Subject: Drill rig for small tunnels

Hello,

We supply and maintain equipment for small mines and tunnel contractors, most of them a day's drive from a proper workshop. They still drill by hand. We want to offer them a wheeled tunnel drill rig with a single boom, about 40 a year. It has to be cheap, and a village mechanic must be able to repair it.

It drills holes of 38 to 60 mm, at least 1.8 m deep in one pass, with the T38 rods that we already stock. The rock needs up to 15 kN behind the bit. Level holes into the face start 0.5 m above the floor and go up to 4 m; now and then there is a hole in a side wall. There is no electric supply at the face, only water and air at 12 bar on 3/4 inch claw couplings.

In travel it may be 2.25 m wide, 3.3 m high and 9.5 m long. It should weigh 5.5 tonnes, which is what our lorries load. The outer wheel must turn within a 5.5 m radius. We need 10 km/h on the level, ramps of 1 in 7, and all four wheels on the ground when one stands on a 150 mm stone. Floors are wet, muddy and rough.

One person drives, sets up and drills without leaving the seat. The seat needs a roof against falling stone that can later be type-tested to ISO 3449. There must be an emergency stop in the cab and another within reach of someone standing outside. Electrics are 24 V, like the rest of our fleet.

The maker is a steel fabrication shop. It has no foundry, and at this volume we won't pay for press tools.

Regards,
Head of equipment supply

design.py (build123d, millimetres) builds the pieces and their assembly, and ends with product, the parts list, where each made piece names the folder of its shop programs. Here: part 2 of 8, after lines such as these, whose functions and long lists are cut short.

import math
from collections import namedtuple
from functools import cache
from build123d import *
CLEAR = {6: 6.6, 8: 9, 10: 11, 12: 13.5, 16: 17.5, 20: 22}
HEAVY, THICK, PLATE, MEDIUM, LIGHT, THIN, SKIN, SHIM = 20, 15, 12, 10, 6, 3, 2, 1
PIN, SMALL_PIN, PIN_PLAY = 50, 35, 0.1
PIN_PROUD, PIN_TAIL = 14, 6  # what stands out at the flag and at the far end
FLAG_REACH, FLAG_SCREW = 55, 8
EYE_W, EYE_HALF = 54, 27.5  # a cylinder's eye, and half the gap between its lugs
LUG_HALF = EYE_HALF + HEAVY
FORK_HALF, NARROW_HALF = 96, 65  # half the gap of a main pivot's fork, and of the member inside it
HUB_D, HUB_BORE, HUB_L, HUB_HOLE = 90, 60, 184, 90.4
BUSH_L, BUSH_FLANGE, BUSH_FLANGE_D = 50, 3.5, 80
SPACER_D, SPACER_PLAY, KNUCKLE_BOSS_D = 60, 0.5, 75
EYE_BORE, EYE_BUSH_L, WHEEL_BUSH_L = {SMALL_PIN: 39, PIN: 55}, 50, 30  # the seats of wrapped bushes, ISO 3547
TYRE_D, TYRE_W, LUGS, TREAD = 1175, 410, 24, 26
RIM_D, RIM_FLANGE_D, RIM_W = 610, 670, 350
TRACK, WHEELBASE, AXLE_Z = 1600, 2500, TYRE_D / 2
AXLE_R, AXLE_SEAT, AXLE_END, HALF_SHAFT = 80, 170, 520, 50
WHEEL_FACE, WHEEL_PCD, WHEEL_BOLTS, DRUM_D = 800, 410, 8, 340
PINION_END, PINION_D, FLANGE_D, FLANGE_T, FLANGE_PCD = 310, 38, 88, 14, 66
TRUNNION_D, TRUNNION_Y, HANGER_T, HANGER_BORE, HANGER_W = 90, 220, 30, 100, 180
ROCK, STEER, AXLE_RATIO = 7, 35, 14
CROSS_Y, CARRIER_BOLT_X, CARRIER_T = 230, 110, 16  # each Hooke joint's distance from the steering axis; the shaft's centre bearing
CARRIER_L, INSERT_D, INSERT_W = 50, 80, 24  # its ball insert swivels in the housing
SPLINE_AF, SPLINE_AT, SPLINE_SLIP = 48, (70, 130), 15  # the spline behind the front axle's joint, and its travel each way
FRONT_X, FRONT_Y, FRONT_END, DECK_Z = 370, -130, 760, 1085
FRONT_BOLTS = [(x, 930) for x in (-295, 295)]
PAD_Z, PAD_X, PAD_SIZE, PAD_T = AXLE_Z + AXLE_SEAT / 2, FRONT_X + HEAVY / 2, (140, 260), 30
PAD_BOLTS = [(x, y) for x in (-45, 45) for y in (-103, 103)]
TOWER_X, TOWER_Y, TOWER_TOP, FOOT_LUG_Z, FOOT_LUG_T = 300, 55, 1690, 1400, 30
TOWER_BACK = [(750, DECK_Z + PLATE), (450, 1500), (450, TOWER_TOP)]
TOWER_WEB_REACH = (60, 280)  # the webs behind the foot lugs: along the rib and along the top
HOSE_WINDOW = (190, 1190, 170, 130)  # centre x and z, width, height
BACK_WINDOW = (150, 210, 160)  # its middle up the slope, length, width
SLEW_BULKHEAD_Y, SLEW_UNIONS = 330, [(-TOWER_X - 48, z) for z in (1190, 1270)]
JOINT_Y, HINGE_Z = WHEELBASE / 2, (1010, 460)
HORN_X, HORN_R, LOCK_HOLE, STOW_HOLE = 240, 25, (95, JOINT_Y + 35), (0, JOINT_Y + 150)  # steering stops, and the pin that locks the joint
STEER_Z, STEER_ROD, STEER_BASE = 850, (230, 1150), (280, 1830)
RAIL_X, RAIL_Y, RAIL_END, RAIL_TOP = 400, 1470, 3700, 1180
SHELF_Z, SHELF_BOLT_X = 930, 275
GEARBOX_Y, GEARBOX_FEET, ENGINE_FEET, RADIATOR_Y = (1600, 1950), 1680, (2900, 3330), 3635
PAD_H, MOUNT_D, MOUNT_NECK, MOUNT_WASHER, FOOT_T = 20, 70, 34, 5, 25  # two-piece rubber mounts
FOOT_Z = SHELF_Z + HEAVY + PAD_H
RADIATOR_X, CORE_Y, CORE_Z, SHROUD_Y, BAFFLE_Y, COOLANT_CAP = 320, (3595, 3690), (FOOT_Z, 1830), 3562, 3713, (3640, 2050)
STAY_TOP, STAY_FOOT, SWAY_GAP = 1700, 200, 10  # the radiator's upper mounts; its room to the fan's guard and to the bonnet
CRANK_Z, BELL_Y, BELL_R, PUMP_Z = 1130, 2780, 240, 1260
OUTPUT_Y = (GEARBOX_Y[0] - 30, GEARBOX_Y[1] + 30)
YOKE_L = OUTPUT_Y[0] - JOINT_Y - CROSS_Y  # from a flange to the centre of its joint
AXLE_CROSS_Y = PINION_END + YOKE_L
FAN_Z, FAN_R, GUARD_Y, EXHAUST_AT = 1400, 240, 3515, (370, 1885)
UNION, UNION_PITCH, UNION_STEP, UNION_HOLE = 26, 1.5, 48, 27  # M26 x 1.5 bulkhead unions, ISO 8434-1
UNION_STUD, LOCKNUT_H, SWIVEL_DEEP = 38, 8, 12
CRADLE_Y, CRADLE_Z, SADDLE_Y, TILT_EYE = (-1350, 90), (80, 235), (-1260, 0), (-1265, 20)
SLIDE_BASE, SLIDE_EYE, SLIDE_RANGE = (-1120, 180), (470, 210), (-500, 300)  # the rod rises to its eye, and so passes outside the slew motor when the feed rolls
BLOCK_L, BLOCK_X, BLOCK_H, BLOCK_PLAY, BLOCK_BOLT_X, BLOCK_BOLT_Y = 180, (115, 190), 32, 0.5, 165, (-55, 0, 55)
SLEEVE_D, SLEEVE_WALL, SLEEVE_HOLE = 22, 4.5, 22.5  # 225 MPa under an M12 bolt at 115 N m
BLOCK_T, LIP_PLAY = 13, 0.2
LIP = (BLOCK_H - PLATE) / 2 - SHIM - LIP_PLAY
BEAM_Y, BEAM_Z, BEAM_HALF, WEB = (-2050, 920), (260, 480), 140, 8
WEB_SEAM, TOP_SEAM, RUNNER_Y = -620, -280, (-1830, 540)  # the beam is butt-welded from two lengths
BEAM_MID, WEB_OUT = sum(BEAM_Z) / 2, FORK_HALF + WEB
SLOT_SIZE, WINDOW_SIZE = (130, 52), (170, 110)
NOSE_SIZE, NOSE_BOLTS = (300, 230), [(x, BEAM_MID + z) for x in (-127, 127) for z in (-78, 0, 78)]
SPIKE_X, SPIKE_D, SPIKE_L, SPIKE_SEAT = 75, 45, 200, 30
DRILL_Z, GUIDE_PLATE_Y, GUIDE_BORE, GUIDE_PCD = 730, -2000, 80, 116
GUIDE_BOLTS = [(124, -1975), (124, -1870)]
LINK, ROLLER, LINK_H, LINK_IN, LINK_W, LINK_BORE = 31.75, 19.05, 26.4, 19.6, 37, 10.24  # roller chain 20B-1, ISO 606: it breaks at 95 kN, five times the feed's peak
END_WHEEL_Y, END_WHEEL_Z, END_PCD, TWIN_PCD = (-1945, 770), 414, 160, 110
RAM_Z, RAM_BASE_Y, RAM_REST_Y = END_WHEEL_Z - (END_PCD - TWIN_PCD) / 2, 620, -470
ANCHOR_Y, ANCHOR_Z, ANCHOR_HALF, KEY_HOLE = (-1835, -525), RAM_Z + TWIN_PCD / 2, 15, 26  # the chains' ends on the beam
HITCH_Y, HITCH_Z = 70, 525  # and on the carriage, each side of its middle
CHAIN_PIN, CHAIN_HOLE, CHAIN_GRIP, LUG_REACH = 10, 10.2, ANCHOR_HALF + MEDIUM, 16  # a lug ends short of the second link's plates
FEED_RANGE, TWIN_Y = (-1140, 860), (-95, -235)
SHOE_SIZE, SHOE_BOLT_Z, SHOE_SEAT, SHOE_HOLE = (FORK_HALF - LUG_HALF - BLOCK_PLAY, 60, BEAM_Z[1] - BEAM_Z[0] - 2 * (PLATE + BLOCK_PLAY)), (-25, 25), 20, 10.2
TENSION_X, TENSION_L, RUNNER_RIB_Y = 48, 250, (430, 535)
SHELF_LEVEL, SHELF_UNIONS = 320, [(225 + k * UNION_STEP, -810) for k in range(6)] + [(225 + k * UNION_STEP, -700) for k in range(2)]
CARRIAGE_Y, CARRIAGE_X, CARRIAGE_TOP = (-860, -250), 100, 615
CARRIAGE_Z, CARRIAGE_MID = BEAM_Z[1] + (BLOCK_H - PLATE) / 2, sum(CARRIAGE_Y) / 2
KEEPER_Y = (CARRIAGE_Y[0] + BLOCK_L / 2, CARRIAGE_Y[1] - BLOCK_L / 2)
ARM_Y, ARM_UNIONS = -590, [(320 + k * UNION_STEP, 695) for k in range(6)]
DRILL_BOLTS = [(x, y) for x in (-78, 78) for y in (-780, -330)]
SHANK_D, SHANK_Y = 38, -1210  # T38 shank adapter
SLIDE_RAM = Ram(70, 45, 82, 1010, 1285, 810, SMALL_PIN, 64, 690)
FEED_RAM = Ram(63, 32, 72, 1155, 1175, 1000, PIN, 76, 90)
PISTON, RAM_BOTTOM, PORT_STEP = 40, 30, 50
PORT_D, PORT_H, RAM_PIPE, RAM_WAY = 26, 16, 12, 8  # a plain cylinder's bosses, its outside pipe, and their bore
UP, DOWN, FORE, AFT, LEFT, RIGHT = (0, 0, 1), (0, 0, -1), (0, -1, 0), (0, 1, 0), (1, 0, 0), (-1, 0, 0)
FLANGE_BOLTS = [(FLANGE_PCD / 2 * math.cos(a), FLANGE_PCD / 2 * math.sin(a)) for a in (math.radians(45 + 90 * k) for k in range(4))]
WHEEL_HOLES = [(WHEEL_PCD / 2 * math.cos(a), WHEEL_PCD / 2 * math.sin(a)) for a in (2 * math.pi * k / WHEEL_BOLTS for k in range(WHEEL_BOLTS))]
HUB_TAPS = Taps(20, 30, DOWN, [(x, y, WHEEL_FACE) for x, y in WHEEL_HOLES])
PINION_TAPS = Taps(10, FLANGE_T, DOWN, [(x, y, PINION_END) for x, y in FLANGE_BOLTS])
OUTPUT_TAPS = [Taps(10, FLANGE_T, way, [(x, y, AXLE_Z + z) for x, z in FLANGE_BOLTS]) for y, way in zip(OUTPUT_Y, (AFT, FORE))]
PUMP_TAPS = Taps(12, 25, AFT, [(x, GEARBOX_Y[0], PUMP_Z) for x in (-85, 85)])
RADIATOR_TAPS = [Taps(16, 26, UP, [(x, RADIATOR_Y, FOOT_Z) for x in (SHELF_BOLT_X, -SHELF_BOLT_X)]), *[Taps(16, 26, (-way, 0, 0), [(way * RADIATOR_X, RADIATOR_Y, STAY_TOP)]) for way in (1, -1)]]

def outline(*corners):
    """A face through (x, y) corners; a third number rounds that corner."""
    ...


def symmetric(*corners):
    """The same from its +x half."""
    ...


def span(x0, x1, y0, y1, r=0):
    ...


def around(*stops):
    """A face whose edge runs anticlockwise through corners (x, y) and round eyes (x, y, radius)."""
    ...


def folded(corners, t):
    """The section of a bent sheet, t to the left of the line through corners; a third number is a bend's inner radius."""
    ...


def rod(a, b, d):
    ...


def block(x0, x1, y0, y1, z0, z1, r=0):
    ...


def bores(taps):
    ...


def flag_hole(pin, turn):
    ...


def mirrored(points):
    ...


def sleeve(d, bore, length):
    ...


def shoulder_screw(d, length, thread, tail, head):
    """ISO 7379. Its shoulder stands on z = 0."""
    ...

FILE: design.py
# ---------------------------------------------------------------- cradle


def make_cradle_side():
    with BuildPart() as plate:
        with BuildSketch():
            add(around((CRADLE_Y[0], CRADLE_Z[0] - 8), (-340, CRADLE_Z[0] - 8), (0, 0, 78), (CRADLE_Y[1], 110), (CRADLE_Y[1], CRADLE_Z[1]), (CRADLE_Y[0], CRADLE_Z[1])))
            with Locations((0, 0)):
                Circle(HUB_HOLE / 2, mode=Mode.SUBTRACT)
        extrude(amount=PLATE)
        with Locations(SLIDE_BASE):
            Hole(SMALL_PIN / 2)
        with Locations(flag_hole(SLIDE_BASE, 180)):
            Hole(FLAG_SCREW / 2)  # M8
    return plate.part


def make_cradle_floor():
    with BuildPart() as plate:
        with BuildSketch():
            add(span(-NARROW_HALF, NARROW_HALF, CRADLE_Y[0], -120))
            with Locations((0, SLIDE_BASE[0] + SLIDE_RAM.ports + PORT_STEP / 2)):  # the slide cylinder's hoses
                SlotOverall(160, 70, rotation=90, mode=Mode.SUBTRACT)
        extrude(amount=MEDIUM)
    return plate.part


def make_cradle_front():
    with BuildPart() as plate:
        with BuildSketch():
            add(symmetric((55, 10), (NARROW_HALF + PLATE, 50), (NARROW_HALF + PLATE, CRADLE_Z[1] + MEDIUM)))
        extrude(amount=PLATE)
    return plate.part


def make_saddle():
    with BuildPart() as plate:
        with BuildSketch():
            Rectangle(2 * BLOCK_X[1], BLOCK_L)
            with Locations(*mirrored([(BLOCK_BOLT_X, y) for y in BLOCK_BOLT_Y])):
                Circle(CLEAR[12] / 2, mode=Mode.SUBTRACT)
        extrude(amount=THICK)
    return plate.part


def make_saddle_gusset():
    with BuildPart() as plate:
        with BuildSketch():
            add(outline((NARROW_HALF + PLATE, 115), (BLOCK_X[1] - 10, CRADLE_Z[1] - 10), (BLOCK_X[1] - 10, CRADLE_Z[1]), (NARROW_HALF + PLATE, CRADLE_Z[1])))
        extrude(amount=MEDIUM)
    return plate.part


def make_tilt_lug():
    with BuildPart() as plate:
        with BuildSketch():
            add(around((*TILT_EYE, 55), (TILT_EYE[0] + 130, CRADLE_Z[0]), (TILT_EYE[0] - 70, CRADLE_Z[0])))
        extrude(amount=HEAVY)
        with Locations(TILT_EYE):
            Hole(SMALL_PIN / 2)
        with Locations(flag_hole(TILT_EYE, 30)):
            Hole(FLAG_SCREW / 2)  # M8
    return plate.part


def make_slide_block():
    """Two face each other on the edge of a flange of the beam, 4 apart: shims behind them set the play and take up wear."""
    with BuildPart() as slide:
        with BuildSketch():
            add(span(*BLOCK_X, -BLOCK_L / 2, BLOCK_L / 2))
        extrude(amount=BLOCK_T)
        add(block(0, BEAM_HALF + BLOCK_PLAY, -BLOCK_L / 2, BLOCK_L / 2, LIP, BLOCK_T), mode=Mode.SUBTRACT)
        with Locations(*[(BLOCK_BOLT_X, y) for y in BLOCK_BOLT_Y]):
            Hole(SLEEVE_HOLE / 2)
    return slide.part


def make_block_shim():  # Picked from 0.5 to 3 thick to suit the flange; the nominal one is drawn
    with BuildPart() as shim:
        with BuildSketch():
            add(span(*BLOCK_X, -BLOCK_L / 2, BLOCK_L / 2, 2))
            with Locations(*[(BLOCK_BOLT_X, y) for y in BLOCK_BOLT_Y]):
                Circle(SLEEVE_HOLE / 2, mode=Mode.SUBTRACT)
        extrude(amount=SHIM)
    return shim.part


def make_block_sleeve():
    """The keeper's bolts clamp through these, not through the plastic"""
    with BuildPart() as tube:
        with BuildSketch():
            Circle(SLEEVE_D / 2)
            Circle(SLEEVE_D / 2 - SLEEVE_WALL, mode=Mode.SUBTRACT)
        extrude(amount=BLOCK_H)
    return tube.part


def make_keeper():
    with BuildPart() as plate:
        with BuildSketch():
            add(span(*BLOCK_X, -BLOCK_L / 2, BLOCK_L / 2, 5))
        extrude(amount=THICK)
        with Locations(*[(BLOCK_BOLT_X, y) for y in BLOCK_BOLT_Y]):
            Hole(6)  # M12
    return plate.part


# ---------------------------------------------------------------- feed beam


def make_front_web():
    with BuildPart() as plate:
        with BuildSketch():
            add(span(BEAM_Y[0], WEB_SEAM, BEAM_Z[0] + PLATE, BEAM_Z[1] - PLATE))
            with Locations(*[(y, BEAM_MID) for y in (-1560, -1265, -940)]):
                SlotOverall(*SLOT_SIZE, mode=Mode.SUBTRACT)
            with Locations((END_WHEEL_Y[0] + 65, BEAM_MID - 20)):  # to see the chain
                RectangleRounded(40, 100, 8, mode=Mode.SUBTRACT)
            with Locations((ANCHOR_Y[0], ANCHOR_Z)):  # for the chain's pin
                Circle(KEY_HOLE / 2, mode=Mode.SUBTRACT)
        extrude(amount=WEB)
        with Locations((END_WHEEL_Y[0], END_WHEEL_Z)):
            Hole(SMALL_PIN / 2)
        with Locations(flag_hole((END_WHEEL_Y[0], END_WHEEL_Z), -90)):
            Hole(FLAG_SCREW / 2)  # M8
    return plate.part


def make_rear_web():
    with BuildPart() as plate:
        with BuildSketch():
            add(span(WEB_SEAM, BEAM_Y[1], BEAM_Z[0] + PLATE, BEAM_Z[1] - PLATE))
            with Locations((-60, BEAM_MID), (335, BEAM_MID)):
                SlotOverall(*SLOT_SIZE, mode=Mode.SUBTRACT)
            with Locations((ANCHOR_Y[1], ANCHOR_Z)):
                Circle(KEY_HOLE / 2, mode=Mode.SUBTRACT)
            with Locations((END_WHEEL_Y[1], END_WHEEL_Z)):  # the chain is tensioned along this slot
                SlotOverall(80, SMALL_PIN + SPACER_PLAY, mode=Mode.SUBTRACT)
        extrude(amount=WEB)
        with Locations((RAM_BASE_Y, RAM_Z)):
            Hole(PIN / 2)
        with Locations(flag_hole((RAM_BASE_Y, RAM_Z), -90)):
            Hole(FLAG_SCREW / 2)  # M8
    return plate.part


def make_front_rail():
    with BuildPart() as plate:
        with BuildSketch():
            add(span(-BEAM_HALF, BEAM_HALF, BEAM_Y[0], TOP_SEAM))
            with Locations((0, END_WHEEL_Y[0] - 8)):
                RectangleRounded(56, 166, 8, mode=Mode.SUBTRACT)
            with Locations((0, -1640), (0, -1270), (0, -900)):
                RectangleRounded(*WINDOW_SIZE[::-1], 45, mode=Mode.SUBTRACT)
        extrude(amount=PLATE)
        with Locations(*mirrored(GUIDE_BOLTS)):
            Hole(6)  # M12
    return plate.part


def make_rear_rail():
    with BuildPart() as plate:
        with BuildSketch():
            add(span(-BEAM_HALF, BEAM_HALF, TOP_SEAM, BEAM_Y[1]))
            with Locations((0, END_WHEEL_Y[1])):
                RectangleRounded(56, 230, 8, mode=Mode.SUBTRACT)
            with Locations((0, -60), (0, 335)):
                RectangleRounded(*WINDOW_SIZE[::-1], 45, mode=Mode.SUBTRACT)
        extrude(amount=PLATE)
    return plate.part


def make_runner():
    with BuildPart() as plate:
        with BuildSketch():
            add(span(-BEAM_HALF, BEAM_HALF, *RUNNER_Y))
        extrude(amount=PLATE)
    return plate.part


def make_beam_nose():
    with BuildPart() as plate:
        with BuildSketch():
            add(span(-NOSE_SIZE[0] / 2, NOSE_SIZE[0] / 2, BEAM_MID - NOSE_SIZE[1] / 2, BEAM_MID + NOSE_SIZE[1] / 2, 6))
            with Locations((0, BEAM_MID)):  # the crosshead goes in here
                RectangleRounded(2 * FORK_HALF + 2, SHOE_SIZE[2] + 3, 3, mode=Mode.SUBTRACT)
        extrude(amount=HEAVY)
        with Locations(*NOSE_BOLTS):
            Hole(8)  # M16
    return plate.part


def make_beam_tail():
    with BuildPart() as plate:
        with BuildSketch():
            add(span(-BEAM_HALF - 10, BEAM_HALF + 10, *BEAM_Z, 6))
            with Locations((0, RAM_Z - 5)):
                RectangleRounded(130, 130, 12, mode=Mode.SUBTRACT)
        extrude(amount=PLATE)
    return plate.part


def make_tension_bridge():  # Lies across the tail's window and takes both tension screws.
    with BuildPart() as plate:
        with BuildSketch():
            RectangleRounded(2 * WEB_OUT + 12, 110, 10)
            with Locations(*mirrored([(TENSION_X, 0)])):
                Circle(CLEAR[16] / 2, mode=Mode.SUBTRACT)
        extrude(amount=HEAVY)
    return plate.part


def make_axle_washer():
    with BuildPart() as plate:
        with BuildSketch():
            Circle(SPACER_D / 2)
            with Locations((0, 0)):
                Circle((SMALL_PIN + SPACER_PLAY) / 2, mode=Mode.SUBTRACT)
        extrude(amount=PLATE)
    return plate.part


def make_runner_rib():  # Over each end of the slide lugs
    with BuildPart() as plate:
        with BuildSketch():
            add(span(-FORK_HALF, FORK_HALF, BEAM_Z[0] + PLATE, BEAM_Z[0] + PLATE + 45))
        extrude(amount=PLATE)
    return plate.part


def make_cylinder_rest():  # Carries the feed cylinder's gland
    with BuildPart() as plate:
        with BuildSketch():
            add(span(-FORK_HALF, FORK_HALF, BEAM_Z[0] + PLATE + 20, BEAM_Z[1] - PLATE))
            with Locations((0, RAM_Z)):
                Circle((FEED_RAM.tube + 0.6) / 2, mode=Mode.SUBTRACT)
            add(span(-LINK_W / 2 - 4.5, LINK_W / 2 + 4.5, RAM_Z - (TWIN_PCD + LINK_H) / 2 - 5, RAM_Z), mode=Mode.SUBTRACT)
            add(span(0, FEED_RAM.tube / 2 + PORT_H + 4, RAM_Z - PORT_D / 2 - 3, RAM_Z + PORT_D / 2 + 3, 4), mode=Mode.SUBTRACT)  # the cylinder's pipe
        extrude(amount=PLATE)
    return plate.part


ANCHOR_TOP = BEAM_Z[1] - PLATE - ANCHOR_Z
ANCHOR = [(-LUG_REACH, ANCHOR_TOP), (-LUG_REACH, -LUG_REACH, 12), (RAM_REST_Y - PLATE - ANCHOR_Y[1], -LUG_REACH), (RAM_REST_Y - PLATE - ANCHOR_Y[1], ANCHOR_TOP)]


def make_anchor_lug():  # A chain's end link is pinned between two of these
    with BuildPart() as plate:
        with BuildSketch():
            add(outline(*ANCHOR))
        extrude(amount=MEDIUM)
        with Locations((0, 0)):
            Hole(CHAIN_HOLE / 2)
    return plate.part


def make_end_link():
    """Its first bush lies on z; the chain runs on toward +x."""
    half = ANCHOR_HALF - 0.5
    with BuildPart() as link:
        with BuildSketch(Plane.XY.offset(LINK_IN / 2), Plane.XY.offset(-half)):
            with Locations((LINK / 2, 0)):
                SlotCenterToCenter(LINK, LINK_H)
        extrude(amount=half - LINK_IN / 2)
        with Locations((0, 0), (LINK, 0)):
            Cylinder(ROLLER / 2, LINK_IN)
            Hole(LINK_BORE / 2)
    return link.part


def make_chain_pin():
    """Its ground shoulder passes through both lugs; the thread only keeps it in"""
    return shoulder_screw(CHAIN_PIN, 2 * CHAIN_GRIP, 8, 13, (16, 7, 5))


def make_feed_stop():
    with BuildPart() as plate:
        with BuildSketch():
            add(outline((-25, 0), (25, 0), (25, 28, 6), (-25, 28, 6)))
        extrude(amount=PLATE)
    return plate.part


def make_slide_lug():
    with BuildPart() as plate:
        with BuildSketch():
            add(around((*SLIDE_EYE, 33), (RUNNER_Y[1], SLIDE_EYE[1] - 18), (RUNNER_Y[1], BEAM_Z[0]), (SLIDE_EYE[0] - 55, BEAM_Z[0])))
        extrude(amount=HEAVY)
        with Locations(SLIDE_EYE):
            Hole(SMALL_PIN / 2)
        with Locations(flag_hole(SLIDE_EYE, 0)):
            Hole(FLAG_SCREW / 2)  # M8
    return plate.part


def make_hose_shelf():
    with BuildPart() as plate:
        with BuildSketch():
            add(outline((WEB_OUT, -850), (500, -850, 15), (500, -760, 15), (330, -660, 15), (WEB_OUT, -660)))
        extrude(amount=PLATE)
        with Locations(*SHELF_UNIONS):
            Hole(UNION_HOLE / 2)
    return plate.part


def make_nose_plate():
    with BuildPart() as plate:
        with BuildSketch():
            add(span(-NOSE_SIZE[0] / 2, NOSE_SIZE[0] / 2, BEAM_MID - NOSE_SIZE[1] / 2, BEAM_MID + NOSE_SIZE[1] / 2, 6))
            with Locations(*NOSE_BOLTS):
                Circle(CLEAR[16] / 2, mode=Mode.SUBTRACT)
            with Locations(*mirrored([(SPIKE_X, BEAM_MID)])):
                Circle((SPIKE_SEAT + 0.5) / 2, mode=Mode.SUBTRACT)
        extrude(amount=THICK)
    return plate.part


SPIKE = [(SPIKE_SEAT / 2, 2 - THICK), (SPIKE_SEAT / 2, 0), (SPIKE_D / 2, 0), (SPIKE_D / 2, SPIKE_L - 65), (4, SPIKE_L)]


def make_spike():
    with BuildPart() as spike:
        with BuildSketch(Plane.XZ):
            add(outline((0, SPIKE[0][1]), *SPIKE, (0, SPIKE_L)))
        revolve(axis=Axis.Z)
    return spike.part


def make_rod_guide():
    with BuildPart() as plate:
        with BuildSketch():
            add(around((-160, BEAM_Z[1] + PLATE), (160, BEAM_Z[1] + PLATE), (0, DRILL_Z, 95)))
            with Locations((0, BEAM_Z[1])):  # clears the chain
                RectangleRounded(150, 70, 30, mode=Mode.SUBTRACT)
            with Locations((0, DRILL_Z)):
                Circle(GUIDE_BORE / 2, mode=Mode.SUBTRACT)
        extrude(amount=THICK)
        with Locations(*[(x * GUIDE_PCD / 2, DRILL_Z + z * GUIDE_PCD / 2) for x, z in ((1, 0), (0, 1), (-1, 0), (0, -1))]):
            Hole(CLEAR[12] / 2)
    return plate.part


def make_guide_foot():
    with BuildPart() as plate:
        with BuildSketch():
            add(span(80, 160, GUIDE_PLATE_Y - 25, -1845, 4))
            with Locations(*GUIDE_BOLTS):
                Circle(CLEAR[12] / 2, mode=Mode.SUBTRACT)
        extrude(amount=PLATE)
    return plate.part


def make_guide_gusset():
    with BuildPart() as plate:
        with BuildSketch():
            add(outline((GUIDE_PLATE_Y, BEAM_Z[1] + PLATE), (-1855, BEAM_Z[1] + PLATE), (-1855, BEAM_Z[1] + 24), (GUIDE_PLATE_Y, 665)))
        extrude(amount=MEDIUM)
    return plate.part


IDLER_FILLET = 1.5  # keeps the quench from cracking the hub's root


def idler_profile(pcd):
    """(radius, z) of a chain wheel; the chain's rollers run on its rim, between their plates."""
    rim, hub, half = (pcd - ROLLER) / 2 - 0.1, 28, LINK_IN / 2 - 0.2
    return [(hub, -EYE_W / 2), (hub, -half, IDLER_FILLET), (rim, -half), (rim, half), (hub, half, IDLER_FILLET), (hub, EYE_W / 2)]


def idler(pcd):
    with BuildPart() as wheel:
        with BuildSketch(Plane.XZ):
            add(outline((EYE_BORE[SMALL_PIN] / 2, -EYE_W / 2), *idler_profile(pcd), (EYE_BORE[SMALL_PIN] / 2, EYE_W / 2)))
        revolve(axis=Axis.Z)
    return wheel.part


def make_end_wheel():
    return idler(END_PCD)


def make_twin_wheel():
    return idler(TWIN_PCD)


AXLE_HALF = WEB_OUT + PIN_TAIL


def make_tension_axle():
    with BuildPart() as axle:
        Cylinder((SMALL_PIN - PIN_PLAY) / 2, 2 * AXLE_HALF)
        chamfer(axle.edges().filter_by(GeomType.CIRCLE), 2)
        add([rod((-SMALL_PIN, 0, z), (SMALL_PIN, 0, z), 16) for z in (-TENSION_X, TENSION_X)], mode=Mode.SUBTRACT)
    return axle.part


def make_tension_screw():
    with BuildPart() as screw:
        Cylinder(8, TENSION_L, align=(Align.CENTER, Align.CENTER, Align.MAX))
    return screw.part


SHOE_BOLTS = [(-SHOE_SIZE[1] / 2, BEAM_MID - RAM_Z + z) for z in SHOE_BOLT_Z]
TWIN_FLAGS = (-90, 0)


def make_crosshead_cheek():
    with BuildPart() as plate:
        with BuildSketch():
            add(outline((0, 35), (TWIN_Y[1] - 35, 35, 25), (TWIN_Y[1] - 35, -35, 25), (-145, -35), (-120, -72, 10), (0, -72, 10)))
        extrude(amount=HEAVY)
        with Locations(*[(y, 0) for y in TWIN_Y]):
            Hole(SMALL_PIN / 2)
        with Locations(*[flag_hole((y, 0), turn) for y, turn in zip(TWIN_Y, TWIN_FLAGS)], *SHOE_BOLTS):
            Hole(FLAG_SCREW / 2)  # M8
    return plate.part


def make_crosshead_shoe():
    """It slides between a web, the runner and the rail, so that the feed cylinder's rod cannot bow"""
    thick, length, height = SHOE_SIZE
    with BuildPart() as shoe:
        with BuildSketch():
            Rectangle(length, height)
        extrude(amount=thick)
        with Locations(*[(0, z, thick) for z in SHOE_BOLT_Z]):
            CounterBoreHole(SHOE_HOLE / 2, 10, thick - SHOE_SEAT)
    return shoe.part


def make_shoe_screw():
    """Its shoulder seats on the cheek, and spares the plastic"""
    return shoulder_screw(10, SHOE_SEAT, 8, 13, (16, 7, 5))


def make_crosshead_nut():
    with BuildPart() as plate:
        with BuildSketch():
            Rectangle(2 * EYE_HALF, 60)
        extrude(amount=HANGER_T)
        with Locations((0, 0)):
            Hole(12)  # M24
    return plate.part


def chain_pins():
    """(y, z) of the pins from under the front wheel, along the top, to under the rear wheel."""
    r, (front, rear), stub = END_PCD / 2, END_WHEEL_Y, 2 * LINK
    step, pins = 2 * math.asin(LINK / END_PCD), []
    wrap, run = math.pi / step, (rear - front) / LINK
    for s in range(-2, round(2 * wrap + run + stub / LINK)):
        if s < 0:
            pins.append((front - s * LINK, END_WHEEL_Z - r))
        elif s < wrap:
            pins.append((front - r * math.sin(s * step), END_WHEEL_Z - r * math.cos(s * step)))
        elif s < wrap + run:
            pins.append((front + (s - wrap) * LINK, END_WHEEL_Z + r))
        elif s < 2 * wrap + run:
            pins.append((rear + r * math.sin((s - wrap - run) * step), END_WHEEL_Z + r * math.cos((s - wrap - run) * step)))
        else:
            pins.append((rear - (s - 2 * wrap - run) * LINK, END_WHEEL_Z - r))
    return pins


def make_feed_chain():
    pins, step = chain_pins()[:-1], (LINK_W - LINK_IN) / 4

    def link_plate(p, q, z):
        middle, way = (Vector(*p, z) + Vector(*q, z)) / 2, (Vector(*q) - Vector(*p)).normalized()
        corners = ((-1, -0.5), (-0.75, -1), (0.75, -1), (1, -0.5), (1, 0.5), (0.75, 1), (-0.75, 1), (-1, 0.5))
        return Face(Wire.make_polygon([middle + way * (0.85 * LINK * x) + way.rotate(Axis.Z, 90) * (LINK_H / 2 * y) for x, y in corners]))

    plates = [Solid.extrude(link_plate(p, q, way * (LINK_IN / 2 + step * (k % 2))), (0, 0, way * step)) for k, (p, q) in enumerate(zip(pins, pins[1:])) for way in (1, -1)]
    with BuildPart() as chain:
        add(plates + [rod((*p, -LINK_IN / 2), (*p, LINK_IN / 2), ROLLER) for p in pins])
    return chain.part


# ---------------------------------------------------------------- carriage and rock drill


def make_carriage_foot():
    with BuildPart() as plate:
        with BuildSketch():
            add(span(CARRIAGE_X - 15, BLOCK_X[1], *CARRIAGE_Y, 5))
            with Locations(*[(BLOCK_BOLT_X, y + dy) for y in KEEPER_Y for dy in BLOCK_BOLT_Y]):
                Circle(CLEAR[12] / 2, mode=Mode.SUBTRACT)
        extrude(amount=THICK)
    return plate.part


def make_carriage_wall():
    with BuildPart() as plate:
        with BuildSketch():
            add(span(CARRIAGE_Y[0] + 10, CARRIAGE_Y[1] - 10, CARRIAGE_Z + THICK, CARRIAGE_TOP))
            with Locations(*[(CARRIAGE_MID + y, HITCH_Z) for y in (-HITCH_Y, HITCH_Y)]):  # for the chains' pins
                Circle((KEY_HOLE - 4) / 2, mode=Mode.SUBTRACT)
        extrude(amount=MEDIUM)
    return plate.part


def make_carriage_rib():
    with BuildPart() as plate:
        with BuildSketch():
            add(span(-CARRIAGE_X, CARRIAGE_X, CARRIAGE_Z + THICK, CARRIAGE_TOP))
            with Locations((0, CARRIAGE_Z + THICK)):  # the chain passes
                RectangleRounded(130, 130, 20, mode=Mode.SUBTRACT)
        extrude(amount=MEDIUM)
    return plate.part


def make_carriage_top():
    with BuildPart() as plate:
        with BuildSketch():
            add(span(-CARRIAGE_X - 20, CARRIAGE_X + 20, *CARRIAGE_Y, 8))
        extrude(amount=HEAVY)
        with Locations(*DRILL_BOLTS):
            Hole(8)  # M16
    return plate.part


HITCH = [(-HITCH_Y - LUG_REACH, -LUG_REACH, 12), (HITCH_Y + LUG_REACH, -LUG_REACH, 12), (HITCH_Y + LUG_REACH, CARRIAGE_TOP - HITCH_Z), (-HITCH_Y - LUG_REACH, CARRIAGE_TOP - HITCH_Z)]


def make_chain_lug():  # Both chains' end links are pinned between two of these
    with BuildPart() as plate:
        with BuildSketch():
            add(outline(*HITCH))
        extrude(amount=MEDIUM)
        with Locations(*mirrored([(HITCH_Y, 0)])):
            Hole(CHAIN_HOLE / 2)
    return plate.part


def make_hose_arm():
    with BuildPart() as plate:
        with BuildSketch():
            add(outline((CARRIAGE_X + MEDIUM, CARRIAGE_Z + THICK), (180, CARRIAGE_Z + THICK), (300, 660), (595, 660, 8), (595, 730, 8), (265, 730, 20), (CARRIAGE_X + MEDIUM, 580)))
        extrude(amount=PLATE)
        with Locations(*ARM_UNIONS):
            Hole(UNION_HOLE / 2)
    return plate.part


def make_rock_drill():
    """Origin on its axis; y as on the feed."""
    foot = CARRIAGE_TOP + HEAVY - DRILL_Z
    with BuildPart() as drill:
        add([rod((0, -1065, 0), (0, -900, 0), 112), rod((0, -1040, 0), (0, -1010, 0), 122), block(-78, 78, -930, -880, -78, 78, 10)])  # flushing head
        add([block(-62, 62, -890, -380, -72, 66, 10), block(-70, 70, -520, -400, -76, 74, 8), rod((0, -390, 0), (0, -230, 0), 104), rod((0, -235, 0), (0, -120, 0), 52)])  # cylinder and back head
        add([block(-175, -40, -890, -810, -45, 62, 24), rod((-140, -815, 8), (-140, -520, 8), 84), block(-178, -102, -600, -540, 20, 70, 6)])  # rotation gear and motor
        add([rod((55, y, -5), (118, y, -5), 105) for y in (-690, -560)])  # accumulators
        add([rod((x, -945, z), (x, -370, z), 20) for x, z in ((-56, -58), (56, -58), (-56, 58), (56, 58))])  # side bolts
        add(block(-40, 40, -800, -560, 60, 72, 3))  # valve cover, and its screws
        with BuildSketch(Plane.XY.offset(72)):
            with Locations((0, -680)), GridLocations(52, 104, 2, 3):
                RegularPolygon(8, 6, major_radius=False)
        extrude(amount=6)
        add([block(-100, 100, y - 30, y + 30, foot, foot + 25) for y in (-780, -330)] + [block(-45, 45, y - 30, y + 30, foot, -40) for y in (-780, -330)])
        add([rod((x, y, foot), (x, y, foot + 25), CLEAR[16]) for x, y in DRILL_BOLTS] + [rod((0, -1065, 0), (0, -800, 0), SHANK_D + 0.1)], mode=Mode.SUBTRACT)
        add([rod((x, y, foot + 25), (x, y, foot + 70), 30) for x, y in DRILL_BOLTS], mode=Mode.SUBTRACT)
    return drill.part


def make_drill_collar():
    return sleeve(116, SHANK_D + 1, 25)


def make_shank():
    with BuildPart() as shank:
        Cylinder(SHANK_D / 2, -800.2 - SHANK_Y, align=(Align.CENTER, Align.CENTER, Align.MIN))
        chamfer(shank.edges().group_by(Axis.Z)[0], 3)
        with Locations(*[(0, 0, 14 + 15.6 * k) for k in range(5)]):
            Torus(SHANK_D / 2 + 3, 5, mode=Mode.SUBTRACT)
    return shank.part


# ---------------------------------------------------------------- wheels, axles and driveline


def both_sides(half):
    return [*half, *[(c[0], -c[1], *c[2:]) for c in half[::-1]]]


@cache
def make_tyre():
    r, w, bead = TYRE_D / 2, TYRE_W / 2, RIM_W / 2 - THICK
    with BuildPart(mode=Mode.PRIVATE) as lug:
        with BuildSketch(Plane.XZ):
            add(outline(*both_sides([(495, w - 3), (r - 36, w - 4), (r - 14, w - 28), (r, 80)])))
        revolve(axis=Axis.Z)
        with BuildSketch(Plane((-450, 0, 0), x_dir=UP, z_dir=RIGHT)):
            edge = [(-w - 10, 8), (-62, 78, 30), (62, 24, 30), (w + 10, 100)]
            add(outline(*edge, *[(-c[0], -c[1], *c[2:]) for c in edge]))
        extrude(amount=r - 440, mode=Mode.INTERSECT)
    with BuildPart() as tyre:
        with BuildSketch(Plane.XZ):
            add(outline(*both_sides([(RIM_D / 2, bead), (RIM_FLANGE_D / 2 + 2, bead), (395, w, 70), (490, w), (r - TREAD - 18, w - 35), (r - TREAD, 90)])))
            add(outline(*both_sides([(RIM_D / 2, bead - 28), (345, bead - 28), (405, w - 26), (485, w - 40)])), mode=Mode.SUBTRACT)
        revolve(axis=Axis.Z)
        add([lug.part.rotate(Axis.Z, 360 * k / LUGS, transform=True) for k in range(LUGS)])
    return tyre.part


@cache
def make_rim():
    r, flange, w = RIM_D / 2, RIM_FLANGE_D / 2, RIM_W / 2
    with BuildPart() as rim:
        with BuildSketch(Plane.XZ):
            add(outline((r, THICK - w), (flange, THICK - w), (flange, -w, 6), (r - 10, -w, 14), (r - 10, 0), (DRUM_D / 2 + 0.5, 0), (DRUM_D / 2 + 0.5, PLATE), (r - 40, PLATE, 15),
                        (r - 26, 100, 15), (r - 10, 118, 10), (r - 10, w, 14), (flange, w, 6), (flange, w - THICK), (r, w - THICK)))
        revolve(axis=Axis.Z)
        with Locations(*WHEEL_HOLES):
            Hole(CLEAR[20] / 2)
    return rim.part


def axle_housing(rocking):
    """The axle lies along x; its pinion points to +y."""
    with BuildPart() as housing:
        with BuildSketch():
            add(outline((-AXLE_END, 0), (AXLE_END, 0), (AXLE_END, AXLE_R), (240, AXLE_R, 120), (60, 185, 130), (-60, 185, 130), (-240, AXLE_R, 120), (-AXLE_END, AXLE_R)))
        revolve(axis=Axis.X)
        with BuildSketch():  # differential carrier and cover
            back = [(0, -TRUNNION_Y + BUSH_FLANGE + 0.5), (70, -TRUNNION_Y + BUSH_FLANGE + 0.5)] if rocking else [(0, -225), (75, -225, 70)]
            add(outline(*back, (135, -120), (135, 150), (70, TRUNNION_Y - BUSH_FLANGE - 0.5), (0, TRUNNION_Y - BUSH_FLANGE - 0.5)))
        revolve(axis=Axis.Y)
        add(rod((0, -TRUNNION_Y - HANGER_T - 5 if rocking else 0, 0), (0, PINION_END - FLANGE_T - 25, 0), TRUNNION_D - 0.1))
        add(rod((0, 0, -180), (0, 0, -198), 36))  # drain plug
        if not rocking:
            add(rod((25, -200, -30), (25, -232, -30), 30))  # filler plug
            with Locations((PAD_X, 0, 0), (-PAD_X, 0, 0)):
                Box(PAD_SIZE[0], AXLE_SEAT, AXLE_SEAT)
        add([rod((-AXLE_END, 0, 0), (AXLE_END, 0, 0), HALF_SHAFT + 0.1), rod((0, 0, 0), (0, PINION_END, 0), PINION_D + 0.1)], mode=Mode.SUBTRACT)
    return housing.part


def make_front_axle():
    return axle_housing(False)


def make_rear_axle():
    return axle_housing(True)


@cache
def make_wheel_hub():
    """Half shaft, brake disc and reduction hub; z runs out from the axle's middle."""
    with BuildPart() as hub:
        with BuildSketch(Plane.XZ):
            add(outline((0, 1), (HALF_SHAFT / 2, 1), (HALF_SHAFT / 2, AXLE_END + 0.5), (100, AXLE_END + 0.5), (100, 545), (195, 545), (195, 560), (110, 560), (110, 640), (DRUM_D / 2, 680),
                        (DRUM_D / 2, WHEEL_FACE - 30), (235, WHEEL_FACE - 30), (235, WHEEL_FACE), (DRUM_D / 2, WHEEL_FACE), (DRUM_D / 2, 890, 12), (110, 890), (105, 905), (0, 905)))
        revolve(axis=Axis.Z)
        with BuildSketch(Plane.XY.offset(890)):  # bolt heads of the cover
            with PolarLocations(138, 10):
                RegularPolygon(10, 6)
        extrude(amount=8)
        add(bores(HUB_TAPS), mode=Mode.SUBTRACT)
    return hub.part


def make_brake_caliper():
    with BuildPart() as caliper:
        with BuildSketch(Plane.XY.offset(500)):
            add(outline((135, -70, 12), (205, -110, 20), (250, 0, 200), (205, 110, 20), (135, 70, 12)))
        extrude(amount=95)
        add(block(60, 150, -35, 35, 500, AXLE_END - 2))
        add([rod((0, 0, 543), (0, 0, 562), 398), rod((0, 0, 490), (0, 0, AXLE_END), 2 * AXLE_R)], mode=Mode.SUBTRACT)
    return caliper.part


def make_pinion():
    with BuildPart() as pinion:
        add([rod((0, 0, HALF_SHAFT / 2 + 0.5), (0, 0, PINION_END), PINION_D), rod((0, 0, PINION_END - FLANGE_T), (0, 0, PINION_END), FLANGE_D)])
        add(bores(PINION_TAPS), mode=Mode.SUBTRACT)
    return pinion.part


def cardan_flange(y, way):
    """It lies on the plane y."""
    return rod((0, y, 0), (0, y + way * MEDIUM, 0), FLANGE_D).cut(*[rod((x, y - 20, z), (x, y + 20, z), CLEAR[10]) for x, z in FLANGE_BOLTS])


YOKE = 44


@cache
def yoke():
    """The joint's centre at the origin, its ears on z, its back at y = YOKE."""
    with BuildPart() as fork:
        with BuildSketch(Plane.XY.offset(30), Plane.XY.offset(-42)):
            add(around((0, 0, 18), (12, YOKE), (-12, YOKE)))
        extrude(amount=PLATE)
        add(block(-12, 12, 28, YOKE, -42, 42))
        add(rod((0, 0, -50), (0, 0, 50), 20.1), mode=Mode.SUBTRACT)
    return fork.part


@cache
def make_middle_cardan():
    """A flange yoke: one on the gearbox, one on the front axle's pinion."""
    with BuildPart() as shaft:
        add([yoke(), rod((0, 34, 0), (0, YOKE_L, 0), PINION_D), cardan_flange(YOKE_L, -1)])
    return shaft.part


def make_front_cardan():
    """The centre bearing holds it lengthwise, and its far end slides in the slip yoke."""
    length, journal = JOINT_Y - CROSS_Y - AXLE_CROSS_Y, JOINT_Y - CROSS_Y - FRONT_END
    with BuildPart() as shaft:
        add([yoke(), rod((0, 34, 0), (0, length - SPLINE_AT[1], 0), PINION_D)])
        add([rod((0, 40, 0), (0, journal, 0), 64), rod((0, journal + CARRIER_L, 0), (0, journal + CARRIER_L + PLATE, 0), 56)])  # tube and lock nut
        with BuildSketch(Plane.XZ.offset(SPLINE_AT[0] - length)):
            RegularPolygon(SPLINE_AF / 2, 6, major_radius=False)
        extrude(amount=SPLINE_AT[1] - SPLINE_AT[0])
    return shaft.part


def make_slip_yoke():
    """With the joint at the pinion, it takes up where the clamped axle comes to lie and how the frame flexes"""
    near, far = SPLINE_AT[0] - SPLINE_SLIP, SPLINE_AT[1] + SPLINE_SLIP
    with BuildPart() as shaft:
        add([yoke(), rod((0, 40, 0), (0, far + HEAVY, 0), 68)])
        with BuildSketch(Plane.XZ.offset(-far)):
            with Locations(Rot(0, 0, 90)):  # its ears stand square to the flange yoke's
                RegularPolygon((SPLINE_AF + 0.1) / 2, 6, major_radius=False)
        extrude(amount=far - near, mode=Mode.SUBTRACT)
        add(rod((0, far, 0), (0, far + HEAVY, 0), PINION_D + 0.1), mode=Mode.SUBTRACT)
    return shaft.part


def make_carrier_insert():
    """A sealed ball bearing with a spherical outside"""
    with BuildPart() as insert:
        with Locations((0, 0, CARRIER_L / 2)):
            Sphere((INSERT_D - 0.06) / 2)
            Box(2 * INSERT_D, 2 * INSERT_D, INSERT_W, mode=Mode.INTERSECT)
            Cylinder(26, CARRIER_L - 0.4)  # inner ring
        Hole((PINION_D + 0.1) / 2)
    return insert.part


def make_carrier_bearing():
    """It stands on z = 0"""
    with BuildPart() as housing:
        with BuildSketch():
            SlotCenterToCenter(2 * CARRIER_BOLT_X, 56)
            with Locations(*mirrored([(CARRIER_BOLT_X, 0)])):
                Circle(CLEAR[12] / 2, mode=Mode.SUBTRACT)
        extrude(amount=CARRIER_T)
        add(rod((0, 0, 0), (0, 0, CARRIER_L), 100))
        Hole(INSERT_D / 2 - 2)
        with Locations((0, 0, CARRIER_L / 2)):
            Sphere(INSERT_D / 2, mode=Mode.SUBTRACT)
    return housing.part


SLIP, SLIP_HEAD = (-8, 30), (250, 330)  # the spline's travel, and where its head lies from its own joint


def make_slip_tube():
    """Between two joints that each take half the steering angle, so that both axles turn evenly."""
    with BuildPart() as tube:
        add([yoke(), rod((0, 40, 0), (0, 280, 0), 64)])
        with BuildSketch(Plane.XZ.offset(SLIP_HEAD[1] + SLIP[1] - 2 * CROSS_Y)):
            RegularPolygon(24.1, 6)
        extrude(amount=SLIP_HEAD[0] - SLIP_HEAD[1] + SLIP[0] - SLIP[1], mode=Mode.SUBTRACT)
        add(rod((0, 200, 0), (0, 280, 0), PINION_D + 0.1), mode=Mode.SUBTRACT)
    return tube.part

def make_slip_shaft():
    with BuildPart() as shaft:
        add([yoke(), rod((0, 34, 0), (0, SLIP_HEAD[0], 0), PINION_D)])
        with BuildSketch(Plane.XZ.offset(-SLIP_HEAD[1])):
            RegularPolygon(24, 6)
        extrude(amount=SLIP_HEAD[1] - SLIP_HEAD[0])
    return shaft.part


@cache
def make_cardan_cross():
    with BuildPart() as spider:
        add([rod((0, 0, -42), (0, 0, 42), 20), rod((-42, 0, 0), (42, 0, 0), 20), rod((0, -12, 0), (0, 12, 0), 44)])
        add([rod((0, 0, -29.8), (0, 0, 29.8), 23), rod((-29.8, 0, 0), (29.8, 0, 0), 23)])
    return spider.part


def make_rear_cardan():
    """It lies on the axle's rocking axis: its two joints and its spline only take up build errors and bush wear. Drawn as one piece"""
    length, joint = WHEELBASE - PINION_END - OUTPUT_Y[1], 72
    with BuildPart() as shaft:
        for y, way, turn in ((0, 1, 180), (length, -1, 0)):
            centre = y + way * joint
            add([cardan_flange(y, way), rod((0, y, 0), (0, centre - way * 34, 0), PINION_D), Pos(0, centre, 0) * Rot(0, 0, turn) * yoke()])
            add([rod((0, centre, -42), (0, centre, 42), 23), rod((-42, centre, 0), (42, centre, 0), 23)])
        with BuildSketch(Plane.YZ.offset(30), Plane.YZ.offset(-42)):
            with Locations((length / 2, 0)):
                SlotCenterToCenter(length - 2 * joint, 36)
        extrude(amount=PLATE)
        add(rod((0, length / 2 - 10, 0), (0, length / 2 + 10, 0), 76))
    return shaft.part


def feet(y):
    """Two mounting feet that stand on rubber over the frame's shelves."""
    holes = [rod((x, y, FOOT_Z), (x, y, FOOT_Z + FOOT_T), MOUNT_NECK) for x in (-SHELF_BOLT_X, SHELF_BOLT_X)]
    return block(-SHELF_BOLT_X - 40, SHELF_BOLT_X + 40, y - 40, y + 40, FOOT_Z, FOOT_Z + FOOT_T).cut(*holes)


def mount_pad():
    with BuildPart() as pad:
        add(rod((0, 0, 0), (0, 0, PAD_H), MOUNT_D))
        Hole(12)
    return pad.part


def mount_cap(t):
    """The rebound ring over a foot t thick, bonded to a steel sleeve and washer. The bolt clamps the sleeve, so the foot is captive even if the rubber fails."""
    top = 2 * PAD_H + t
    with BuildPart() as cap:
        add([rod((0, 0, 0), (0, 0, top), 24), rod((0, 0, PAD_H), (0, 0, top), MOUNT_NECK), rod((0, 0, PAD_H + t), (0, 0, top), MOUNT_D - 8), rod((0, 0, top), (0, 0, top + MOUNT_WASHER), MOUNT_D)])
        Hole(16.5 / 2)
    return cap.part


def make_engine_mount():
    return mount_pad()


def make_engine_mount_cap():
    return mount_cap(FOOT_T)


def make_gearbox():
    front, back = GEARBOX_Y
    with BuildPart() as gearbox:
        with BuildSketch(Plane.XZ.offset(-back)):
            add(symmetric((130, 470, 80), (190, 800, 100), (190, 1345, 50)))
        extrude(amount=back - front)
        with BuildSketch(Plane.XY.offset(CRANK_Z)):  # converter and its bell
            add(outline((0, back), (130, back), (130, 2380), (190, 2520), (190, BELL_Y - THICK), (BELL_R, BELL_Y - THICK), (BELL_R, BELL_Y), (0, BELL_Y)))
        revolve(axis=Axis((0, 0, CRANK_Z), AFT))
        add([feet(GEARBOX_FEET), block(-205, -180, 1780, 1920, 1020, 1240, 8)])
        add([rod((0, front, AXLE_Z), (0, back, AXLE_Z), PINION_D + 0.1), *bores(PUMP_TAPS)], mode=Mode.SUBTRACT)
    return gearbox.part


def make_output_shaft():
    front, back = OUTPUT_Y
    with BuildPart() as shaft:
        add([rod((0, a, AXLE_Z), (0, b, AXLE_Z), d) for a, b, d in ((front, back, PINION_D), (front, front + FLANGE_T, FLANGE_D), (back - FLANGE_T, back, FLANGE_D))])
        add([rod((0, y, AXLE_Z), (0, y + 16, AXLE_Z), 50) for y in (GEARBOX_Y[0] - 16.2, GEARBOX_Y[1] + 0.2)])
        add(bores(OUTPUT_TAPS[0]) + bores(OUTPUT_TAPS[1]), mode=Mode.SUBTRACT)
    return shaft.part


def make_engine():
    with BuildPart() as engine:
        add([rod((0, BELL_Y, CRANK_Z), (0, BELL_Y + 40, CRANK_Z), 2 * BELL_R), block(-190, 190, BELL_Y + 30, 3440, 960, 1470, 25), block(-150, 150, 2920, 3400, 790, 1000, 35)])  # flywheel housing, block, sump
        add([block(-130, 130, 2840, 3420, 1440, 1600, 15), block(-85, 85, 2860, 3400, 1580, 1675, 25)])  # head and rocker cover
        add([rod((185, 2880, 1530), (185, 3380, 1530), 70), *[rod((100, y, 1530), (185, y, 1530), 50) for y in (2930, 3060, 3190, 3320)]])  # exhaust manifold
        add([rod((185, 3130, 1530), (185, 3130, 1760), 60), rod((150, 2880, 1800), (150, 3380, 1800), 190), block(-200, -110, 2880, 3380, 1490, 1570, 20)])  # silencer and inlet
        add([rod((235, 2960, 1130), (235, 3200, 1130), 115), rod((-245, 3130, 1400), (-245, 3280, 1400), 135), block(-280, -170, 2960, 3120, 1150, 1300, 15)])  # starter, alternator, injection pump
        add([rod((0, 3430, FAN_Z), (0, 3560, FAN_Z), 90), rod((0, 3430, CRANK_Z), (0, 3480, CRANK_Z), 170), *[feet(y) for y in ENGINE_FEET]])
        with BuildSketch(Plane.XZ.offset(-3555)):  # fan
            with Locations((0, FAN_Z)):
                with PolarLocations(0, 6):
                    add(outline((30, -15), (225, -55, 15), (225, 55, 15), (30, 15)))
        extrude(amount=20)
        with BuildSketch(Plane.XZ.offset(-GUARD_Y - 4)):  # its finger guard
            with Locations((0, FAN_Z)):
                for r in range(FAN_R, 50, -15):
                    Circle(r)
                    Circle(r - 4, mode=Mode.SUBTRACT)
                Rectangle(2 * FAN_R - 4, 10)
                Rectangle(10, 2 * FAN_R - 4)
        extrude(amount=4)
    return engine.part


RADIATOR_PORTS = {"water in": (-130, 1760), "water out": (-200, 1085), "oil in": (290, 1260), "oil out": (290, 1620), "converter in": (-290, 1130), "converter out": (-290, 1200)}


def make_radiator():
    """Water, hydraulic oil and converter oil, side by side in a steel frame that takes the four mounts. The shroud leads the fan's air through the whole core"""
    x, (front, back), (low, top), (y, z) = RADIATOR_X, CORE_Y, CORE_Z, COOLANT_CAP
    with BuildPart() as radiator:
        add([block(-x, x, SHROUD_Y, front, 1040, top - 30), rod((0, GUARD_Y - 3, FAN_Z), (0, SHROUD_Y, FAN_Z), 2 * (FAN_R + SWAY_GAP + THIN))])
        add([block(THIN - x, x - THIN, SHROUD_Y + THIN, front, 1040 + THIN, top - 30 - THIN), rod((0, GUARD_Y - 3, FAN_Z), (0, front, FAN_Z), 2 * (FAN_R + SWAY_GAP))], mode=Mode.SUBTRACT)
        add([block(-x, x, front, back, low, top), block(-x, x, back, BAFFLE_Y - SKIN - SWAY_GAP, 1230, top)])
        add([rod((px, SHROUD_Y - 15, pz), (px, front, pz), 40) for px, pz in RADIATOR_PORTS.values()])
        add([rod((0, y, top), (0, y, z), 50), rod((0, y, z - 18), (0, y, z), 70)])  # the filler stands through the bonnet
        add([block(15 - x, x - 15, back, BAFFLE_Y, 1245, top - 15), *[hole for taps in RADIATOR_TAPS for hole in bores(taps)]], mode=Mode.SUBTRACT)
        with Locations(*[(0, back, 1080 + 60 * k) for k in range(12)]):
            Box(560, 16, 40, mode=Mode.SUBTRACT)
    return radiator.part


def make_pump():
    """Its flange lies on y = 0."""
    with BuildPart() as pump:
        with BuildSketch(Plane.XZ):
            SlotOverall(210, 90)
            with Locations(*[(p[0], 0) for p in PUMP_TAPS.points]):
                Circle(CLEAR[12] / 2, mode=Mode.SUBTRACT)
        extrude(amount=THICK)
        add([block(-55, 55, -95 - 85 * k, -THICK - 85 * k + 1, -68, 68, 14) for k in range(3)] + [rod((0, -10, 0), (0, -260, 0), 100)])
        add([rod((-70, -55 - 85 * k, 0), (70, -55 - 85 * k, 0), 40) for k in range(3)])
        add(rod((0, -225, 0), (70, -225, 0), 76))  # inlet
    return pump.part


def make_return_filter():
    with BuildPart() as oil_filter:
        add([unit_box(130, 80, 65), rod((0, 0, 65), (0, 0, 230), 78)])
    return oil_filter.part


def make_isolator():
    with BuildPart() as isolator:
        add([unit_box(150, 80, 60), rod((0, 0, 60), (0, 0, 75), 36), block(-32, 32, -6, 6, 70, 95, 3)])
    return isolator.part


def make_inlet_coupling():
    with BuildPart() as coupling:
        with BuildSketch():
            RegularPolygon(16, 6, major_radius=False)
        extrude(amount=16)
        add([rod((0, 0, 0), (0, 0, -UNION_STUD), UNION), rod((0, 0, 16), (0, 0, 36), 42), *[block(x - 5, x + 5, -9, 9, 28, 48) for x in (-24, 24)]])
        Hole(7)
    return coupling.part


# ---------------------------------------------------------------- front frame and pedestal


def make_front_side():
    with BuildPart() as plate:
        with BuildSketch():
            add(outline((FRONT_Y, PAD_Z + PAD_T), (130, PAD_Z + PAD_T), (330, 800, 100), (FRONT_END, 800), (FRONT_END, DECK_Z), (FRONT_Y, DECK_Z)))
        extrude(amount=HEAVY)
    return plate.part


def make_front_plate():
    with BuildPart() as plate:
        with BuildSketch():
            add(span(-FRONT_X, FRONT_X, 820, DECK_Z))
        extrude(amount=HEAVY)
        with Locations(*FRONT_BOLTS):
            Hole(8)  # M16
    return plate.part


def make_front_gusset():
    with BuildPart() as plate:
        with BuildSketch():
            add(outline((FRONT_X, PAD_Z + PAD_T), (FRONT_X, 900), (230, 900), (FRONT_X - 55, PAD_Z + PAD_T)))
        extrude(amount=PLATE)
    return plate.part


def make_deck():
    with BuildPart() as plate:
        with BuildSketch():
            add(span(-FRONT_X - 36, FRONT_X + 36, FRONT_Y - 20, FRONT_END + HEAVY + 10, 15))
        extrude(amount=PLATE)
    return plate.part


def make_front_bulkhead():
    with BuildPart() as plate:
        with BuildSketch():
            add(symmetric((TOWER_X + 15, 410, 30), (FRONT_X + 30, 780, 30), (FRONT_X + 30, DECK_Z)))
            with Locations((0, AXLE_Z + 5)):
                Circle(85, mode=Mode.SUBTRACT)
        extrude(amount=HEAVY)
        with Locations(*mirrored([(CARRIER_BOLT_X, AXLE_Z)])):
            Hole(6)  # M12
    return plate.part


def make_bulkhead_brace():  # Under each side of the pedestal, it takes the lower hinge's pull
    with BuildPart() as plate:
        with BuildSketch():
            add(outline((FRONT_END, 430), (FRONT_END, DECK_Z), (400, DECK_Z), (400, 1000), (FRONT_END - 50, 430)))
        extrude(amount=PLATE)
    return plate.part


def make_deck_beam():  # Under the pedestal's front
    with BuildPart() as plate:
        with BuildSketch():
            add(span(-FRONT_X, FRONT_X, 940, DECK_Z))
        extrude(amount=PLATE)
    return plate.part


def make_tongue_rib():
    with BuildPart() as plate:
        with BuildSketch():
            add(outline((FRONT_END + HEAVY, STEER_Z + LUG_HALF), (930, STEER_Z + LUG_HALF), (1140, 985), (1140, HINGE_Z[0] - HEAVY / 2), (FRONT_END + HEAVY, HINGE_Z[0] - HEAVY / 2)))
        extrude(amount=HEAVY)
    return plate.part


def make_axle_pad():
    with BuildPart() as plate:
        with BuildSketch():
            Rectangle(*PAD_SIZE)
        extrude(amount=PAD_T)
        with Locations(*PAD_BOLTS):
            Hole(10)  # M20
    return plate.part


def make_axle_clamp():
    with BuildPart() as plate:
        with BuildSketch():
            RectangleRounded(*PAD_SIZE, 12)
            with Locations(*PAD_BOLTS):
                Circle(CLEAR[20] / 2, mode=Mode.SUBTRACT)
        extrude(amount=PAD_T)
    return plate.part


HORN_Y = JOINT_Y + (RAIL_Y - HEAVY - JOINT_Y - HORN_R - HORN_X * math.sin(math.radians(STEER))) / math.cos(math.radians(STEER))


def make_hinge_tongue():
    """At full lock a horn meets the rear bulkhead, before the steering cylinders bottom."""
    with BuildPart() as plate:
        with BuildSketch():
            add(around((0, JOINT_Y, 95), (-240, FRONT_END + HEAVY), (240, FRONT_END + HEAVY)))
            add(around((HORN_X, HORN_Y, HORN_R), (0, JOINT_Y + 100), (-HORN_X, HORN_Y, HORN_R), (-100, JOINT_Y - 55), (100, JOINT_Y - 55)))
            with Locations((0, JOINT_Y)):
                Circle(HUB_HOLE / 2, mode=Mode.SUBTRACT)
        extrude(amount=HEAVY)
        with Locations(LOCK_HOLE):
            Hole(SMALL_PIN / 2)
    return plate.part


def make_steering_ears():
    with BuildPart() as plate:
        with BuildSketch():
            add(around((*STEER_ROD, 45), (STEER_ROD[0] - 110, 930), (110 - STEER_ROD[0], 930), (-STEER_ROD[0], STEER_ROD[1], 45), (-300, FRONT_END + HEAVY), (300, FRONT_END + HEAVY)))
        extrude(amount=HEAVY)
        with Locations(*mirrored([STEER_ROD])):
            Hole(SMALL_PIN / 2)
        with Locations(*[flag_hole(p, -90) for p in mirrored([STEER_ROD])]):
            Hole(FLAG_SCREW / 2)  # M8
    return plate.part


def make_tower_front():
    with BuildPart() as plate:
        with BuildSketch():
            add(span(-TOWER_X - 8, TOWER_X + 8, DECK_Z + PLATE, TOWER_TOP))
            with Locations(HOSE_WINDOW[:2]):
                RectangleRounded(*HOSE_WINDOW[2:], 25, mode=Mode.SUBTRACT)
        extrude(amount=HEAVY)
    return plate.part


def make_tower_side():
    with BuildPart() as plate:
        with BuildSketch():
            add(outline((TOWER_Y + HEAVY, DECK_Z + PLATE), *[(y + 12, z) for y, z in TOWER_BACK], (TOWER_Y + HEAVY, TOWER_TOP)))
        extrude(amount=PLATE)
    return plate.part


def make_tower_rib():  # Behind the lower ends of the foot lugs
    with BuildPart() as plate:
        with BuildSketch():
            add(span(PLATE - TOWER_X, TOWER_X - PLATE, TOWER_Y + HEAVY, TOWER_Y + 150))
        extrude(amount=PLATE)
    return plate.part


def make_tower_web():
    """In line with each foot lug, it spreads the boom's pull along the pedestal's top. Lug and web are welded through to the front"""
    front, low, (foot, head) = TOWER_Y + HEAVY, FOOT_LUG_Z + PLATE, TOWER_WEB_REACH
    with BuildPart() as plate:
        with BuildSketch():
            add(outline((front, low), (front + foot, low), (front + head, TOWER_TOP - HEAVY), (front + head, TOWER_TOP), (front, TOWER_TOP)))
        extrude(amount=HEAVY)
    return plate.part


def make_tower_top():
    with BuildPart() as plate:
        with BuildSketch():
            add(span(-TOWER_X - 12, TOWER_X + 12, TOWER_Y, TOWER_BACK[2][0] + 22, 10))
        extrude(amount=PLATE)
    return plate.part


TOWER_SHEET = [(TOWER_BACK[0][0] - 6, TOWER_BACK[0][1] + 8), (*TOWER_BACK[1], 40), TOWER_BACK[2]]


TOWER_SLOPE = Vector(*TOWER_SHEET[1][:2]) - Vector(*TOWER_SHEET[0])
BACK_WINDOW_AT = Plane(TOWER_SHEET[0], x_dir=TOWER_SLOPE, z_dir=TOWER_SLOPE.rotate(Axis.Z, 90)).location * Pos(BACK_WINDOW[0], -HOSE_WINDOW[0])


def make_tower_back():
    with BuildPart() as back:
        with BuildSketch():
            add(folded(TOWER_SHEET, LIGHT))
        extrude(amount=TOWER_X - PLATE, both=True)
        with BuildSketch(BACK_WINDOW_AT):
            RectangleRounded(*BACK_WINDOW[1:], 25)
        extrude(amount=LIGHT, mode=Mode.SUBTRACT)
    return back.part


def edge_trim(length, width, t):
    """A rubber channel round a hose window in a plate that stands on z = 0."""
    wall, lip = 2, 8
    with BuildPart() as trim:
        with BuildSketch(Plane.XY.offset(-wall), Plane.XY.offset(t)):
            RectangleRounded(length + 2 * lip, width + 2 * lip, 25 + lip)
        extrude(amount=wall)
        with BuildSketch():
            RectangleRounded(length, width, 25)
        extrude(amount=t)
        with BuildSketch(Plane.XY.offset(-wall)):
            RectangleRounded(length - 2 * wall, width - 2 * wall, 25 - wall)
        extrude(amount=t + 2 * wall, mode=Mode.SUBTRACT)
    return trim.part


def make_front_trim():
    return edge_trim(*HOSE_WINDOW[2:], HEAVY)


def make_back_trim():
    return edge_trim(*BACK_WINDOW[1:], LIGHT)


def make_slew_bulkhead():
    with BuildPart() as plate:
        with BuildSketch():
            add(outline((-TOWER_X, 1140), (-TOWER_X, 1320), (-TOWER_X - 85, 1320, 15), (-TOWER_X - 85, 1140, 15)))
        extrude(amount=PLATE)
        with Locations(*SLEW_UNIONS):
            Hole(UNION_HOLE / 2)
    return plate.part
